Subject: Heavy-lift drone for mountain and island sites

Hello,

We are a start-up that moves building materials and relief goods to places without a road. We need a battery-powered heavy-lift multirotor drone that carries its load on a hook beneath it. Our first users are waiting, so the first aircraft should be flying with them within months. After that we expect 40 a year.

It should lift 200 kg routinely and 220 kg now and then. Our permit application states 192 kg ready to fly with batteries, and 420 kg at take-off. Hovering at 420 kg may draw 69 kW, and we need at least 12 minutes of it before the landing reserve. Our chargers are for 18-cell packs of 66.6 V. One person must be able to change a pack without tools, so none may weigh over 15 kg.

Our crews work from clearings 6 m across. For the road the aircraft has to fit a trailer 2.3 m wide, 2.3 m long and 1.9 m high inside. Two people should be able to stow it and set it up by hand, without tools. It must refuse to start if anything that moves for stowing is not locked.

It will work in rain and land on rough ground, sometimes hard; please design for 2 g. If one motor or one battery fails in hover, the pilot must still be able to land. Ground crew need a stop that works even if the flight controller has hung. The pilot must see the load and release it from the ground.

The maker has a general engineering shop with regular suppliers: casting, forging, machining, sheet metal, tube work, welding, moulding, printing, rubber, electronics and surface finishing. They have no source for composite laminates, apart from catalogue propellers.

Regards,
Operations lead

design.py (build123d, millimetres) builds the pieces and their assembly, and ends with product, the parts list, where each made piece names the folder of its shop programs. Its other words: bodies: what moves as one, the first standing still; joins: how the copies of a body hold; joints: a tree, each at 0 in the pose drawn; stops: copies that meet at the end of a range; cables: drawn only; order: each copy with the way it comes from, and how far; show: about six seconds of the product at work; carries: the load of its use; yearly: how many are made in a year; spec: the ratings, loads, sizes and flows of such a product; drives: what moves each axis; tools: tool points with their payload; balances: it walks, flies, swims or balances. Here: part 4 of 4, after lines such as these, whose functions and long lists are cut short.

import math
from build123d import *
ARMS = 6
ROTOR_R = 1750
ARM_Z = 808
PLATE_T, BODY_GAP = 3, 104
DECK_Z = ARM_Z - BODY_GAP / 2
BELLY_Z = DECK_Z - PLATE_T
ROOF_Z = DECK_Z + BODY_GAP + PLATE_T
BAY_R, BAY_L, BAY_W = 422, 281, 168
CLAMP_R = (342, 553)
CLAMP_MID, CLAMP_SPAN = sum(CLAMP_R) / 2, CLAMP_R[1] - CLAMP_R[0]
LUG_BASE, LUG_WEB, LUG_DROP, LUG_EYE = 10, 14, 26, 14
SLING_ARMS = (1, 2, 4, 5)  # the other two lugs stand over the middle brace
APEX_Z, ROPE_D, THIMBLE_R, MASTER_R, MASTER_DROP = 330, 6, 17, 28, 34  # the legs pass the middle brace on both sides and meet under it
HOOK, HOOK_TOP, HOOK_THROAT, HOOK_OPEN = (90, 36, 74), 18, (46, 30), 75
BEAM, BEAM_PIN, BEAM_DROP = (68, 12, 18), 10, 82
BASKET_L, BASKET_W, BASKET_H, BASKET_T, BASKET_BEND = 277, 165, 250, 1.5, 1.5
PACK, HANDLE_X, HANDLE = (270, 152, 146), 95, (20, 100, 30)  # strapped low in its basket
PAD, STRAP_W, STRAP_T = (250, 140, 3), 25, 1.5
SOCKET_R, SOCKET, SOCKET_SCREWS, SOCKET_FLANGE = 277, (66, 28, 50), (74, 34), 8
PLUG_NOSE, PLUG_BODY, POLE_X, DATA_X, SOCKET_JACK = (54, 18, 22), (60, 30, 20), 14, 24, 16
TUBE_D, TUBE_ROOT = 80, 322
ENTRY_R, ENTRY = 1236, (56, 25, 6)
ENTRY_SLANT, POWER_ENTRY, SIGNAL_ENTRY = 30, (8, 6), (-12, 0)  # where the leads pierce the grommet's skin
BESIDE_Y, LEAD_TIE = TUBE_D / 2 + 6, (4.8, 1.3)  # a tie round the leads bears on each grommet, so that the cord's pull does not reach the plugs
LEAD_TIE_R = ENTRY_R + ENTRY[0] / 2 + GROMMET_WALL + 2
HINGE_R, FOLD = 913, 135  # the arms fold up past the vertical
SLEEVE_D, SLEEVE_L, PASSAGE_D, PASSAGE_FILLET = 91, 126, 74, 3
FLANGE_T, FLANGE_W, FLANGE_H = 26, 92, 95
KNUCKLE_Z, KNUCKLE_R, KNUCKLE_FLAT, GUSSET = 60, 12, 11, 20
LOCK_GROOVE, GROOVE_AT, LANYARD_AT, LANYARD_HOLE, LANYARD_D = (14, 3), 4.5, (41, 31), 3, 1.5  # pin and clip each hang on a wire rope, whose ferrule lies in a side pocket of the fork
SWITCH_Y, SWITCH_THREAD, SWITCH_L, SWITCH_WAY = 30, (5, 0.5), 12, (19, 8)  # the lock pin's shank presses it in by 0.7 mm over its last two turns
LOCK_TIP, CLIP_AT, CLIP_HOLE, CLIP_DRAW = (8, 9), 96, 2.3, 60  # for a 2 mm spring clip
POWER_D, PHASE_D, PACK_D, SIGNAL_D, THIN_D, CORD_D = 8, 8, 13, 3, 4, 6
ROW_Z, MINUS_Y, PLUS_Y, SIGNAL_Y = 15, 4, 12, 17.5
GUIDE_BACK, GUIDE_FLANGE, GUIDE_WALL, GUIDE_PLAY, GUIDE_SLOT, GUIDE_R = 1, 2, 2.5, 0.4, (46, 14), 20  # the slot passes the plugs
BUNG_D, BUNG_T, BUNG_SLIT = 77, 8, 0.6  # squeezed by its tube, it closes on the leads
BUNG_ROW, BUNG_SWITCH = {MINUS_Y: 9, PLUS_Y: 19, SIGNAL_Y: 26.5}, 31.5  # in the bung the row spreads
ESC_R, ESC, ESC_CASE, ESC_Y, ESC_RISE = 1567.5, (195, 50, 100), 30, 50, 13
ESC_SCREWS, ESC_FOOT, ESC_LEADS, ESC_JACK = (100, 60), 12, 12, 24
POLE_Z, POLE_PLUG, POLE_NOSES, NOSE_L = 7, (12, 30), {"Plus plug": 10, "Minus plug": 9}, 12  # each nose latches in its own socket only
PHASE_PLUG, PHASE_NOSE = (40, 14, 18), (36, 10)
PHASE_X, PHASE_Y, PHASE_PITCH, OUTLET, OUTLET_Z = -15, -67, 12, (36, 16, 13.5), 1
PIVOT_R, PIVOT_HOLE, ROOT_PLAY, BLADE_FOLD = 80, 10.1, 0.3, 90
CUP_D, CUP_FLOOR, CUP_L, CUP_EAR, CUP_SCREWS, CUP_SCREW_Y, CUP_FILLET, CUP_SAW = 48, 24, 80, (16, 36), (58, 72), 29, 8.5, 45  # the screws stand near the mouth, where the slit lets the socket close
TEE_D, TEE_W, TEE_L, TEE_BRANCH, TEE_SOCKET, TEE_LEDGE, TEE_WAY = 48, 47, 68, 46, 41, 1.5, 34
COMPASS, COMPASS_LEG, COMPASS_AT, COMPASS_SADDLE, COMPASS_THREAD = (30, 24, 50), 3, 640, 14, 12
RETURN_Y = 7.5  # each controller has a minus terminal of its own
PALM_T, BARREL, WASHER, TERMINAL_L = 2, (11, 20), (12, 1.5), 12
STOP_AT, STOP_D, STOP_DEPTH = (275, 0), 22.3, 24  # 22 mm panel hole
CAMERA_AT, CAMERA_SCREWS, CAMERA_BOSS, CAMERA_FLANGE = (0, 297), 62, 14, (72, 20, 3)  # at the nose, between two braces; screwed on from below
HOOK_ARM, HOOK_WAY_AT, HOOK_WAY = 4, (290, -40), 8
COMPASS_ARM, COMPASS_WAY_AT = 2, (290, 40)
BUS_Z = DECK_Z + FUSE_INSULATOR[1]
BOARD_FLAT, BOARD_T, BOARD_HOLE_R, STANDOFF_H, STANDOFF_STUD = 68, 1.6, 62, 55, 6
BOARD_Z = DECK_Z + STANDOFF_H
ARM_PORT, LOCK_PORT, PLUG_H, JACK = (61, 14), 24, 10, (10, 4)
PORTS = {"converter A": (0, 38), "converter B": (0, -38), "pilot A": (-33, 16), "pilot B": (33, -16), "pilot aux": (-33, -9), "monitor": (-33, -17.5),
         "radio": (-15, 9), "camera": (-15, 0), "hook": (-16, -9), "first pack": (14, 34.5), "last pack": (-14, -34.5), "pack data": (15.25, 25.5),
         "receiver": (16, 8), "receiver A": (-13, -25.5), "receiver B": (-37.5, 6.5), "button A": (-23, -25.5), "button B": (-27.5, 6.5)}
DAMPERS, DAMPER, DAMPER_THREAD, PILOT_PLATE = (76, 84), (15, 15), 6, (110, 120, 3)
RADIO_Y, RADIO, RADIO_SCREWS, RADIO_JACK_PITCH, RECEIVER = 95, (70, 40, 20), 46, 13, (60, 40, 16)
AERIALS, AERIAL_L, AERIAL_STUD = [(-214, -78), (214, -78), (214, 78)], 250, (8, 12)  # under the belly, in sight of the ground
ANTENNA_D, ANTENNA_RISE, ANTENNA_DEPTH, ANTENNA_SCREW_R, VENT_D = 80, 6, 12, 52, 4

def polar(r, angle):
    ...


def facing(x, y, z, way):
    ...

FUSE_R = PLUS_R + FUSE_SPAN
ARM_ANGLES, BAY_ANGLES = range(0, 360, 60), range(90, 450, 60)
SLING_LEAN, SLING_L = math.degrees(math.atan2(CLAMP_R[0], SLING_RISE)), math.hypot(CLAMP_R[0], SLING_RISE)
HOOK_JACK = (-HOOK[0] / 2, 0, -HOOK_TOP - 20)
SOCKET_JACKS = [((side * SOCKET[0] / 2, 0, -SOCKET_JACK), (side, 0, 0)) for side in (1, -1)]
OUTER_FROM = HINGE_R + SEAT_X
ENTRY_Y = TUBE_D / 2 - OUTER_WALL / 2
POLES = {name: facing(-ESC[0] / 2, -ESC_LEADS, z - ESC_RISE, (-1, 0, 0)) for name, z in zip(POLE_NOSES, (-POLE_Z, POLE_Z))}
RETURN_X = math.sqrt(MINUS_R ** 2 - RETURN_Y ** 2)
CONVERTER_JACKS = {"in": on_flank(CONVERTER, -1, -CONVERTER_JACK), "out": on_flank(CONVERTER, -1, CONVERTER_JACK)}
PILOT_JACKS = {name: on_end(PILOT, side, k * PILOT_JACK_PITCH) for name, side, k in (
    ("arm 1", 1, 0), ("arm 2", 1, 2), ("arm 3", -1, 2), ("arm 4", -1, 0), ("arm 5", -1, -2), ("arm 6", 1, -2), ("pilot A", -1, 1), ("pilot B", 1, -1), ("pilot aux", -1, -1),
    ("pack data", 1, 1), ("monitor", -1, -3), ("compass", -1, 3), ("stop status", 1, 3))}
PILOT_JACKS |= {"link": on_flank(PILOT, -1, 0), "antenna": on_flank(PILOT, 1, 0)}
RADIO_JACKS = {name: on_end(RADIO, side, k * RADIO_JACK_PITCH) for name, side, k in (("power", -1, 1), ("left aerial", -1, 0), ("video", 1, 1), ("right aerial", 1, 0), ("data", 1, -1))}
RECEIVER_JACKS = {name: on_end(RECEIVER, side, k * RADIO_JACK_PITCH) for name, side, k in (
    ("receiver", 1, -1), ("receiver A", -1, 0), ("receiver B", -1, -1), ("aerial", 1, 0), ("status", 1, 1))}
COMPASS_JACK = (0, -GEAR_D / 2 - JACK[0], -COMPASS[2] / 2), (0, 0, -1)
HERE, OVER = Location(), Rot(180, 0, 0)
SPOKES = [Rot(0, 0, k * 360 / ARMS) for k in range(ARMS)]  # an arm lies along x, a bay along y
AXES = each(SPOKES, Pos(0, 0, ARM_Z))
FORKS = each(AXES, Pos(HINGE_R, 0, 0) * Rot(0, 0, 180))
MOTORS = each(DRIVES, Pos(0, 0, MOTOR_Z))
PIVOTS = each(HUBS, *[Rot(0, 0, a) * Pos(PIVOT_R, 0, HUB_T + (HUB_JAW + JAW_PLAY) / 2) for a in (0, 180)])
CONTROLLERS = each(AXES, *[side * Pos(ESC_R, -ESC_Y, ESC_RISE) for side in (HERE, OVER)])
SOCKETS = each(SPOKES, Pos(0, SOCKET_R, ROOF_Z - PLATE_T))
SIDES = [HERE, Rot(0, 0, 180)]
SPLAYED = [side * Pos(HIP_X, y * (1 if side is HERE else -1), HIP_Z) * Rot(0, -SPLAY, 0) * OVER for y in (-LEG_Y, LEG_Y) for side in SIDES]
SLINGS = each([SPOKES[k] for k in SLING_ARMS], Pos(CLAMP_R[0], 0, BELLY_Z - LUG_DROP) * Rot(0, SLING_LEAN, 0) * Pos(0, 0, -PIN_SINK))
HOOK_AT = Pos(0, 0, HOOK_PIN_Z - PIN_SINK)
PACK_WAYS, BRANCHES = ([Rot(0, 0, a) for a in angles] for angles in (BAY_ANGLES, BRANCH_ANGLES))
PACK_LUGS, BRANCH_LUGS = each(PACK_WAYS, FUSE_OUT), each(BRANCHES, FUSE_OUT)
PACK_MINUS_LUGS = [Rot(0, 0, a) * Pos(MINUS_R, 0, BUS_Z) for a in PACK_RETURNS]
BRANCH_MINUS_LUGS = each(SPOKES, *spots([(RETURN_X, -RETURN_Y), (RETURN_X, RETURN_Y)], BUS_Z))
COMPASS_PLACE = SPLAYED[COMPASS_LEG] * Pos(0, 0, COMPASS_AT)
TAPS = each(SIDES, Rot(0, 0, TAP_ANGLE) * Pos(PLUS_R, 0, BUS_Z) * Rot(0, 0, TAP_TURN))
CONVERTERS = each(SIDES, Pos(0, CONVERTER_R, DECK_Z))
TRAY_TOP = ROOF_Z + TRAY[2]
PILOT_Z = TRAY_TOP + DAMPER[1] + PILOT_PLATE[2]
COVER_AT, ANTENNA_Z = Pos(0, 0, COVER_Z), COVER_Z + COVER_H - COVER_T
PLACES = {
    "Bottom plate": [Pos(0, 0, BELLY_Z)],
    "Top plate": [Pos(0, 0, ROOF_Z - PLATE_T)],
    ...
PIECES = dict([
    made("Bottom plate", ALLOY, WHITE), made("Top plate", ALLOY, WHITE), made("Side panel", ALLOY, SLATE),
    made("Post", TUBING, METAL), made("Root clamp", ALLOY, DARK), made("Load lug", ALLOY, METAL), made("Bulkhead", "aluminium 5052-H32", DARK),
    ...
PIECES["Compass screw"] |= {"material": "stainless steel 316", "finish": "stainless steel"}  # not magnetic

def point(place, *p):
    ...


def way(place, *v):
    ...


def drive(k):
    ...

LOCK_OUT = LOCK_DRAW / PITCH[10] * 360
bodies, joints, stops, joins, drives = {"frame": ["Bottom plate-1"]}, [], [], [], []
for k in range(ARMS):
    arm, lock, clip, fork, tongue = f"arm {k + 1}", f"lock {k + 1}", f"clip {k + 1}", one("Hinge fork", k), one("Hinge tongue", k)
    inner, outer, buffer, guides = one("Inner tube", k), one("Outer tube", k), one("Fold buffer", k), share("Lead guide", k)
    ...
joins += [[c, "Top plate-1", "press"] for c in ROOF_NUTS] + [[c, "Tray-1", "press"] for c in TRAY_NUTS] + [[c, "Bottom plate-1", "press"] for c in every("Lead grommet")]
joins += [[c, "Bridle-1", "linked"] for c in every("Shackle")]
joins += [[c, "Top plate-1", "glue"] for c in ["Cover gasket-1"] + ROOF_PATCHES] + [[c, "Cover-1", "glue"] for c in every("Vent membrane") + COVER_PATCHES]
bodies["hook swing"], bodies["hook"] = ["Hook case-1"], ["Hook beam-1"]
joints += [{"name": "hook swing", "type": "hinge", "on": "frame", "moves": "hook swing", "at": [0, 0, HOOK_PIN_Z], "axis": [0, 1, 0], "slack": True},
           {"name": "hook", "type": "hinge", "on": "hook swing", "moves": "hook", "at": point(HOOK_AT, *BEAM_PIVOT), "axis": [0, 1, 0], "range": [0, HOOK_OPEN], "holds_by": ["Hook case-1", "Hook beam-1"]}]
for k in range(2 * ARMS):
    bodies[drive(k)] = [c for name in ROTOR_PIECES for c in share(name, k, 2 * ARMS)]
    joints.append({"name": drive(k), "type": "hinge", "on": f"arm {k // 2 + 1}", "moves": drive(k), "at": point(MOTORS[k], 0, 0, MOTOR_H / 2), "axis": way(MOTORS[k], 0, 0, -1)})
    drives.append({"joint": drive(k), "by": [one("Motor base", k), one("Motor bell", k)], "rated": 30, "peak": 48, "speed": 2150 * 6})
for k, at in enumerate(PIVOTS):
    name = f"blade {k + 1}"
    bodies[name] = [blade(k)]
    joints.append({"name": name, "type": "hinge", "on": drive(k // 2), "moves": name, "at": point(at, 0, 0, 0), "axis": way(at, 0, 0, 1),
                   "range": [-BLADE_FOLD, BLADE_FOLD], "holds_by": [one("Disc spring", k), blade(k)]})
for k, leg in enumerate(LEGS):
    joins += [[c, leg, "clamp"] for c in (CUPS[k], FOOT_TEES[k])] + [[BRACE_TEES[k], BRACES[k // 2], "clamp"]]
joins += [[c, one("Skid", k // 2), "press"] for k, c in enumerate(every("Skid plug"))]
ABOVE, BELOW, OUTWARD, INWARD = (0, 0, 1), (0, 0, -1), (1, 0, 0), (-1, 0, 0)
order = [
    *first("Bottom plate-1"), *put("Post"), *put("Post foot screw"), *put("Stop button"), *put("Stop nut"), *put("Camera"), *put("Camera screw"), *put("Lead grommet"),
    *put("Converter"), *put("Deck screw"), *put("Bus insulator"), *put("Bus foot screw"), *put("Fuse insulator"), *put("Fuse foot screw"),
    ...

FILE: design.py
# Supply rails
#   66.6 V, 1,030 A in hover at 420 kg (58 kW at the shafts, 85 % efficient): six packs, 172 A each and 350 A for seconds, through their own main switch, plug, socket, 50 mm2 leads and a 300 A fuse
#   to the plus and the minus busbar. With one pack out, at 58 V, the others carry 237 A. Each arm draws between two packs, so no part of a busbar (108 mm2) carries more than one pack's current.
#   12 V, 2 A: two converters, each behind a 3 A fuse on the plus busbar. Either alone feeds radio, camera, hook and stop receiver, each through its own fuse on the signal board.
#   5 V, 1 A, twice: each converter has its own fuse, store and regulator on the signal board, and its own input of the flight controller, which feeds antenna and compass.
# Loads and inputs
#   Each motor: three 16 mm2 phase leads (133 A in hover), plugged into its own speed controller. It has no brake and no encoder.
#   Each speed controller: two plugged 16 mm2 leads from the busbars with its own 150 A fuse (86 A in hover, 174 A for seconds), and its own shielded PWM pair from the signal board.
#   Packs: a four-core ring (CAN, ground, enable) runs from the signal board through all six sockets and back. Each pack reports its charge, cell voltages, current, temperature and faults,
#   so a tripped pack or a blown fuse shows as no current; both converters give the bus voltage besides. The flight controller warns at 30 % or when a pack drops out, and lands at 15 %.
#   Stop: the pilot's hand-held button, through the stop receiver, or the button under the belly, which is latched in before the packs are plugged and during ground work.
#   Two loops, A and B, each run through a normally closed contact of the button and one of the receiver, on leads of their own, and hold the packs' enable line down; they need no fuse and no supply.
#   Either stop opens both loops, and all six main switches open and stay open until they are switched on again. One broken loop drops nothing in flight. The flight controller reads each loop
#   and the receiver's status, and does not arm unless both loops are shut and the receiver has opened them in turn at power-up; a short across the button shows when the packs come on with it latched in.
#   As a second way, the receiver's normally open contacts short all twelve PWM lines on the signal board.
#   Locks: each arm's lock switch and arm switch are in series on one lead, and the six leads are in series; the flight controller does not arm unless all twelve switches are shut.
#   Flight controller: two power leads, six PWM leads, and one each for hook and stop signal, pack data, and loops and locks to the signal board; one each to radio, stop receiver, antenna and compass.
#   Hook: a two-core lead from the signal board, where a transistor switches its solenoid for the flight controller and stays off without a signal.
#   Camera: power from the signal board, video to the radio. Radio and stop receiver: coaxial leads to the aerials.
# Signal leads end in keyed plugs with latches and the converters' minus leads in rings under terminal screws, and each arm's bundle has a braided sleeve at the fold; only the leads are drawn
BLACK, RED = "black rubber", "#8a2a26 rubber"
ON, DIP, AFT = (-1, 0, 0), (-1, 0, -1), (0, -1, 0)
MOUTH = (BARREL[0] + BARREL[1] * math.sqrt(0.5), 5 + BARREL[1] * math.sqrt(0.5))  # of a cable lug
PORT_Z = BOARD_Z + BOARD_T + PLUG_H
LOFT_Z, RISER_X = PORT_Z + 24, PILOT_PLATE[0] / 2 + 9  # thin leads cross under the top plate, and rise beside the tray
TIE_R = HINGE_R - 150  # a shock cord from the root's bung is tied to the bundle here, and draws it back with 30 N
COIL_R, COIL_TURNS, COIL_LEAD, COIL_FAN = 20, 3, 72, 40  # loose turns in the inner tube hold 150 mm, of which the fold takes 71
ROW = [-SIGNAL_Y, -PLUS_Y, -MINUS_Y, MINUS_Y, PLUS_Y, SIGNAL_Y]
cables = []


def via(place, *points, body="frame"):
    """Points of a lead, each with its direction, given in that place's frame."""
    return [[body, point(place, *p), way(place, *Vector(*v).normalized())] for p, v in points]


def cable(d, finish, *runs):
    cables.append({"d": d, "finish": finish, "through": [p for run in runs for p in run]})


def back(run):
    return [[body, p, [-c for c in v]] for body, p, v in reversed(run)]


def into_lug(lug, y=0):
    return via(lug, ((MOUTH[0], y, MOUTH[1]), DIP))


def into_port(x, y):
    return via(HERE, ((x, y, PORT_Z), BELOW))


def from_jack(unit, at, direction, y=0, body="frame"):
    """Out of a unit's socket."""
    return via(unit * facing(*at, direction), ((0, y, 1), ABOVE), ((0, y, JACK[1] + 1), ABOVE), body=body)


def service_coil(y):
    quarters, start = 4 * COIL_TURNS, 135 + COIL_FAN * (2.5 - ROW.index(y))
    step = (TIE_R - TUBE_ROOT - BUNG_T - 2 * COIL_LEAD) / (quarters - 1)
    rises = [2 * step / math.pi] * (quarters - 1) + [step]  # the last turn opens toward the bung
    return [((TIE_R - COIL_LEAD - k * step, *polar(COIL_R, start + 90 * k)), (-rise, *polar(COIL_R, start + 90 * k + 90))) for k, rise in enumerate(rises)]


def along_arm(k, side, entry, z, inside, y):
    """From beside the outer tube in at its grommet, and through guides, coil and bung to the tube's root; y is the lead's place in the row."""
    shoe, (c, s) = GUIDE_BACK + GUIDE_R, polar(1, ENTRY_SLANT)

    def in_row(*places):
        return [((x, side * y, ROW_Z), ON) for x in places]

    beside = (ESC_R - ESC[0] / 2 - 85, LEAD_TIE_R + LEAD_TIE[0] / 2, ENTRY_R + entry + 24)
    outer = [*[((x, side * BESIDE_Y, z), ON) for x in beside],
             *[((ENTRY_R + entry - c * u, side * (ENTRY_Y - s * u), z), (-c, -side * s, 0)) for u in (0, 10)],
             ((ENTRY_R - 70, side * inside, z), ON), *in_row(OUTER_FROM + 15, HINGE_R + shoe)]
    root = [((x, side * BUNG_ROW[y], 0), ON) for x in (TUBE_ROOT + BUNG_T + 2, TUBE_ROOT - 2)]
    return via(AXES[k], *outer, body=f"arm {k + 1}") + via(AXES[k], *in_row(HINGE_R - shoe, TIE_R), *service_coil(side * y), *root)


def to_board(k, start, y):
    """From an arm's root up under the top plate, and down into its port."""
    return via(SPOKES[k], ((TUBE_ROOT - 50, start, LOFT_Z), ON), ((ARM_PORT[0] + 25, y, LOFT_Z), ON), ((ARM_PORT[0], y, PORT_Z), BELOW))


def lock_lead(k):
    """Up through the fork's flange, and along the bottom of the inner tube, under the coil."""
    x, low = SWITCH_WAY[0], -COIL_R - POWER_D
    fork = via(FORKS[k], ((43, 16, -86), (0, -1, -0.2)), ((x, 0, -64), ABOVE), ((x, 0, -PASSAGE_D / 2), ABOVE), ((x + 10, 0, low + 1), OUTWARD))
    tube = via(AXES[k], ((TUBE_ROOT + 90, 0, low), ON), ((TUBE_ROOT + 45, *polar(-low + 2, -45)), (-2, 0.7, 0.7)), *[((r, BUNG_SWITCH, 0), ON) for r in (TUBE_ROOT + BUNG_T + 2, TUBE_ROOT - 2)])
    return from_jack(PLACES["Lock switch"][k], (0, 0, SWITCH_L), ABOVE) + fork + tube + to_board(k, BUNG_SWITCH, LOCK_PORT)

def lanyard(k, side):
    """Long enough for pin and clip to come out and reach the stow hole, and too short to reach a rotor."""
    y, z = side * LANYARD_AT[0], LANYARD_AT[1]
    return via(FORKS[k], ((FLANGE_T / 2, y, z), OUTWARD), ((FLANGE_T + 2, y, z), OUTWARD), ((58, y + side * 18, 12), (0.4, side * 0.4, -1)), ((52, y + side * 28, -40), (-0.5, 0, -1)))


for k, axis in enumerate(AXES):
    arm = f"arm {k + 1}"
    for n, side in enumerate((-1, 1), 2 * k):
        plus, minus = (via(PLACES[name][n], ((0, 0, POLE_PLUG[1]), ABOVE), body=arm) for name in POLES)
        x, z = POWER_ENTRY
        cable(POWER_D, BLACK, plus, along_arm(k, side, x, side * z, 11, PLUS_Y), into_lug(BRANCH_LUGS[n]))
        cable(POWER_D, BLACK, minus, along_arm(k, side, x, -side * z, 6, MINUS_Y), via(axis, ((FUSE_R, side * RETURN_Y, ROW_Z), ON)), into_lug(BRANCH_MINUS_LUGS[n]))
        cable(SIGNAL_D, BLACK, from_jack(CONTROLLERS[n], (-ESC[0] / 2, -ESC_JACK, -ESC_RISE), ON, body=arm), along_arm(k, side, *SIGNAL_ENTRY, 20, SIGNAL_Y),
              to_board(k, side * SIGNAL_Y, side * ARM_PORT[1]))
        for step in (-PHASE_PITCH, 0, PHASE_PITCH):
            cable(PHASE_D, BLACK, via(PLACES["Phase plug"][n], ((step, 0, PHASE_PLUG[2]), ABOVE), body=arm), via(MOTORS[n], ((PHASE_X - step, PHASE_Y, OUTLET_Z), ABOVE), body=arm))
    cable(CORD_D, "#d8d8dc fabric", via(axis, ((TUBE_ROOT - 4, 0, 0), OUTWARD), ((TIE_R - COIL_LEAD, 0, 0), OUTWARD), ((TIE_R, 0, ROW_Z - (POWER_D + CORD_D) / 2), OUTWARD)))
    cable(SIGNAL_D, BLACK, lock_lead(k))
    # The arm switch's lead joins the lock switch's in a sealed sleeve under the fork
    cable(SIGNAL_D, BLACK, from_jack(PLACES["Arm switch"][k], (0, 0, SWITCH_L), ABOVE), via(FORKS[k], ((58, 37, -56), BELOW), ((43, 16, -82.8), (0, -1, -0.2))))
    cable(LANYARD_D, "stainless steel", lanyard(k, -1), via(FORKS[k], ((LOCK_GROOVE[0] / 2, -FLANGE_W / 2 - GROOVE_AT, -KNUCKLE_Z), ON), body=f"lock {k + 1}"))
    cable(LANYARD_D, "stainless steel", lanyard(k, 1), via(PLACES["Safety clip"][k], ((34, 6, 1), BELOW), body=f"clip {k + 1}"))

for k, at in enumerate(PACK_WAYS):
    inlet, pole_z = SOCKET_R - SOCKET[1] / 2, ROOF_Z - SOCKET[2] + 10
    cable(PACK_D, RED, via(at, ((inlet, POLE_X, pole_z), ON)), into_lug(PACK_LUGS[k]))
    cable(PACK_D, BLACK, via(at, ((inlet, -POLE_X, pole_z), ON), ((FUSE_R + 15, -28, pole_z), ON)), into_lug(PACK_MINUS_LUGS[k]))
    for y, d in ((POLE_X, PACK_D), (-POLE_X, PACK_D), (DATA_X, THIN_D)):
        rise, over = BAY_R - 36, ROOF_Z + PLUG_BODY[2] / 2
        cable(d, "#77777d rubber", via(at, ((rise, 1.6 * y, ROOF_Z - BASKET_H + BASKET_T + PAD[2] + PACK[2]), ABOVE), ((rise, 1.4 * y, over - 52), ABOVE),
                                       ((rise - 52, y, over), ON), ((SOCKET_R + PLUG_BODY[1] / 2, y, over), ON)))

RING_Z = ROOF_Z - PLATE_T - SOCKET_JACK
for k in range(ARMS - 1):
    cable(THIN_D, BLACK, from_jack(SOCKETS[k], *SOCKET_JACKS[1]), via(SPOKES[(k + 2) % ARMS], ((TUBE_ROOT - 22, 0, RING_Z), (0, 1, 0))), back(from_jack(SOCKETS[k + 1], *SOCKET_JACKS[0])))
for k, side, jack, port, bend in ((0, 1, SOCKET_JACKS[0], "first pack", ((20, 70, LOFT_Z + 6), AFT)), (ARMS - 1, -1, SOCKET_JACKS[1], "last pack", ((10, -8, LOFT_Z + 6), (-1, -1, 0)))):
    run = via(SPOKES[k], ((side * 53, SOCKET_R - 15, RING_Z), AFT), ((side * 44, 170, LOFT_Z + 6), AFT), ((side * 40, 110, LOFT_Z + 6), AFT))
    cable(THIN_D, BLACK, from_jack(SOCKETS[k], *jack), run, via(HERE, bend), into_port(*PORTS[port]))

for at, converter, tap in zip(SIDES, CONVERTERS, TAPS):
    lug = point(SPOKES[2], RETURN_X - 8.5, -RETURN_Y, 0)[:2]
    cable(SIGNAL_D, RED, from_jack(converter, *CONVERTER_JACKS["in"], 1.6), via(at, ((-28, 198, BUS_Z + 30), (0, -1, 2)), ((-12, 164, BUS_Z + 54), AFT)), into_lug(tap))
    cable(SIGNAL_D, BLACK, from_jack(converter, *CONVERTER_JACKS["in"], -1.6), via(at, ((-38, 196, BUS_Z + 30), (0, -1, 2)), ((-40, 130, BUS_Z + 56), AFT),
          ((lug[0], lug[1] + 22, BUS_Z + 56), AFT), ((*lug, BUS_Z + 34), BELOW), ((*lug, BUS_Z + PALM_T), BELOW)))
    cable(THIN_D, BLACK, from_jack(converter, *CONVERTER_JACKS["out"]), via(at, ((42, 198, BUS_Z + 30), (0, -1, 2)), ((30, 130, LOFT_Z), AFT),
          ((0, PORTS["converter A"][1] + 24, LOFT_Z), AFT), ((*PORTS["converter A"], PORT_Z), BELOW)))

PILOT_AT, RADIO_AT, RECEIVER_AT, CAMERA_FOOT = (PLACES[name][0] for name in ("Flight controller", "Radio", "Stop receiver", "Camera"))


def down_from(unit, jack, z):
    """Out of a socket on a unit's end, and down through the hatch."""
    (_, y, _), (side, _, _) = point(unit, *jack[0]), jack[1]
    return from_jack(unit, *jack) + via(HERE, ((side * RISER_X, y, z), BELOW))


def from_camera(side):
    return from_jack(CAMERA_FOOT, (0, 0, -PLATE_T), BELOW, side * 1.6) + via(HERE, ((side * 22, CAMERA_AT[1], DECK_Z + 30), (side, 0, 0)), ((side * 48, 262, DECK_Z + 40), AFT), ((side * 50, 170, LOFT_Z), AFT))


PILOT_PORTS = {f"arm {k + 1}": polar(ARM_PORT[0], a) for k, a in enumerate(ARM_ANGLES)} | {name: at for name, at in PORTS.items() if name in PILOT_JACKS}
for name, port in PILOT_PORTS.items():
    cable(SIGNAL_D, BLACK, down_from(PILOT_AT, PILOT_JACKS[name], TRAY_TOP + 5), into_port(*port))
cable(SIGNAL_D, BLACK, down_from(RADIO_AT, RADIO_JACKS["power"], ROOF_Z - PLATE_T), via(HERE, ((-40, -45, LOFT_Z - 4), (1, 2, 0))), into_port(*PORTS["radio"]))
for name, bend in (("receiver", ((40, 45, LOFT_Z - 4), (-1, -2, 0))), ("receiver A", ((-28, 20, LOFT_Z - 8), (1, -3, 0))), ("receiver B", ((-50, 45, LOFT_Z - 4), (1, -3, 0)))):
    cable(SIGNAL_D, BLACK, down_from(RECEIVER_AT, RECEIVER_JACKS[name], ROOF_Z - PLATE_T), via(HERE, bend), into_port(*PORTS[name]))
cable(SIGNAL_D, BLACK, from_jack(RECEIVER_AT, *RECEIVER_JACKS["status"]), via(HERE, ((RISER_X + 4, RADIO_Y - 22, PILOT_Z + 4), (0, -1, 0.3))), back(from_jack(PILOT_AT, *PILOT_JACKS["stop status"])))
cable(SIGNAL_D, BLACK, from_camera(-1), via(HERE, ((-18, 30, LOFT_Z + 4), AFT)), into_port(*PORTS["camera"]))
cable(SIGNAL_D, BLACK, from_camera(1), via(HERE, ((42, -45, LOFT_Z - 4), AFT)), back(down_from(RADIO_AT, RADIO_JACKS["video"], ROOF_Z - PLATE_T)))
for (x, y), unit, jack in zip(AERIALS, (RADIO_AT, RADIO_AT, RECEIVER_AT), (RADIO_JACKS["left aerial"], RADIO_JACKS["right aerial"], RECEIVER_JACKS["aerial"])):
    cable(SIGNAL_D, BLACK, down_from(unit, jack, ROOF_Z - PLATE_T), via(HERE, ((0.45 * x, math.copysign(RADIO_Y - 12, y), LOFT_Z - 12), (x, 0, 0)), ((0.85 * x, y, LOFT_Z - 12), (x, 0, 0)),
          ((x, y, BUS_Z + 20), BELOW), ((x, y, BELLY_Z + AERIAL_STUD[1]), BELOW)))
cable(SIGNAL_D, BLACK, from_jack(RADIO_AT, *RADIO_JACKS["data"]), via(HERE, ((RISER_X, -RADIO_Y - 6, PILOT_Z + 4), (0, 1, 2)), ((30, -RADIO_Y + 5, PILOT_Z + 20), ON)), back(from_jack(PILOT_AT, *PILOT_JACKS["link"])))
# One loose turn round the flight controller lets the cover be lifted by 300 mm and unplugged
cable(SIGNAL_D, BLACK, from_jack(PILOT_AT, *PILOT_JACKS["antenna"]), via(HERE, *[((*polar(85, a), PILOT_Z + 36), (*polar(1, a + 90), 0)) for a in (120, 180, 240, 300, 360)], ((24, 30, PILOT_Z + 31), (-1, -1, 0))),
      back(from_jack(Pos(0, 0, ANTENNA_Z), (0, 0, -ANTENNA_DEPTH), BELOW))[1:])
for name, side in (("button A", -1), ("button B", 1)):
    x, y = PORTS[name]
    cable(SIGNAL_D, BLACK, via(HERE, ((STOP_AT[0] - 11, side * 3, BELLY_Z + STOP_DEPTH - 8), ON), ((215, side * 46, BUS_Z + 25), (-1, 0, 2)), ((150, side * 36, LOFT_Z + 4), ON), ((x + 28, y, LOFT_Z + 4), ON)),
          into_port(x, y))
# The compass lead is tied along its leg, and runs under the belly between two baskets
BESIDE_LEG, UNDER_BELLY = polar(TEE_D / 2 + 3, -45), BELLY_Z - LUG_BASE - 14
cable(THIN_D, BLACK, from_jack(COMPASS_PLACE, *COMPASS_JACK), via(SPLAYED[COMPASS_LEG], *[((*BESIDE_LEG, z), BELOW) for z in (COMPASS_AT - 110, CUP_L + 20)]),
      via(SPOKES[COMPASS_ARM], ((CLAMP_MID - 30, 30, UNDER_BELLY), ON), ((CLAMP_R[0] - 20, 30, UNDER_BELLY), ON), ((*COMPASS_WAY_AT, BELLY_Z - 4), ABOVE), ((*COMPASS_WAY_AT, DECK_Z + 10), ABOVE),
          ((200, COMPASS_WAY_AT[1], LOFT_Z), ON), ((110, 36, LOFT_Z), ON)), back(down_from(PILOT_AT, PILOT_JACKS["compass"], TRAY_TOP + 5)))
HOOK_LEG = SLINGS[SLING_ARMS.index(HOOK_ARM)] * Pos(0, -(ROPE_D + THIN_D) / 2 - 1, 0)  # the lead is tied along this leg of the bridle
cable(THIN_D, BLACK, back(into_port(*PORTS["hook"])), via(SPOKES[HOOK_ARM], ((50, -24, LOFT_Z + 4), OUTWARD), ((200, HOOK_WAY_AT[1], LOFT_Z), OUTWARD), ((*HOOK_WAY_AT, DECK_Z + 10), BELOW), ((*HOOK_WAY_AT, BELLY_Z - 10), BELOW)),
      via(HOOK_LEG, ((0, 0, -160), BELOW), ((0, 0, 110 - SLING_L), BELOW)), via(HOOK_AT, ((-HOOK[0], -20, 10), BELOW)), back(from_jack(HOOK_AT, HOOK_JACK, ON, body="hook swing")))

PAYLOAD_KG = 200
STOWED = {f"blade {k + 1}": BLADE_FOLD * (1, -1, -1, 1)[k % 4] for k in range(len(PIVOTS))} | {f"lock {k + 1}": LOCK_OUT for k in range(ARMS)}
UNCLIPPED = {f"clip {k + 1}": CLIP_DRAW for k in range(ARMS)}
FOLDED = {f"fold {k + 1}": FOLD for k in range(ARMS)}

product = {
    "name": "Coaxial heavy-lift hexacopter",
    "yearly": 40,
    "pieces": PIECES,
    "bodies": bodies,
    "joins": joins,
    "joints": joints,
    "stops": stops,
    "drives": drives,
    "tools": [{"on": "Hook beam-1", "at": point(HOOK_AT, 0, 0, BEAM[2] / 2 - BEAM_DROP), "payload_kg": PAYLOAD_KG}],
    "balances": True,
    "cables": cables,
    "order": order,
    "show": [
        {"move": {drive(k): 1440 for k in range(2 * ARMS)}, "seconds": 1.6, "steady": True},
        {"move": {drive(k): 1800 for k in range(2 * ARMS)} | {"hook": HOOK_OPEN}, "seconds": 0.4, "steady": True},
        {"move": {drive(k): 2160 for k in range(2 * ARMS)} | {"hook": 0}, "seconds": 0.4, "steady": True},
        {"move": UNCLIPPED, "seconds": 0.2},
        {"move": STOWED, "seconds": 0.8},
        {"move": FOLDED, "seconds": 1.2},
        {"move": dict.fromkeys(FOLDED, 0), "seconds": 1},
        {"move": dict.fromkeys(STOWED, 0), "seconds": 0.6},
        {"move": dict.fromkeys(UNCLIPPED, 0), "seconds": 0.2},
        {"move": {drive(k): 2880 for k in range(2 * ARMS)}, "seconds": 0.8, "steady": True},
    ],
    "carries": [{"on": ["Hook beam-1"], "newtons": 2160}],
    "spec": {
        "grams": 192000,
        "volts": 66.6,
        "watts": 69000,
        "loads": [{"on": "Motor mount-1", "newtons": 1100, "way": [0, 0, 1], "at": [ROTOR_R, 0, ARM_Z]}],  # full thrust of one pair
    },
}
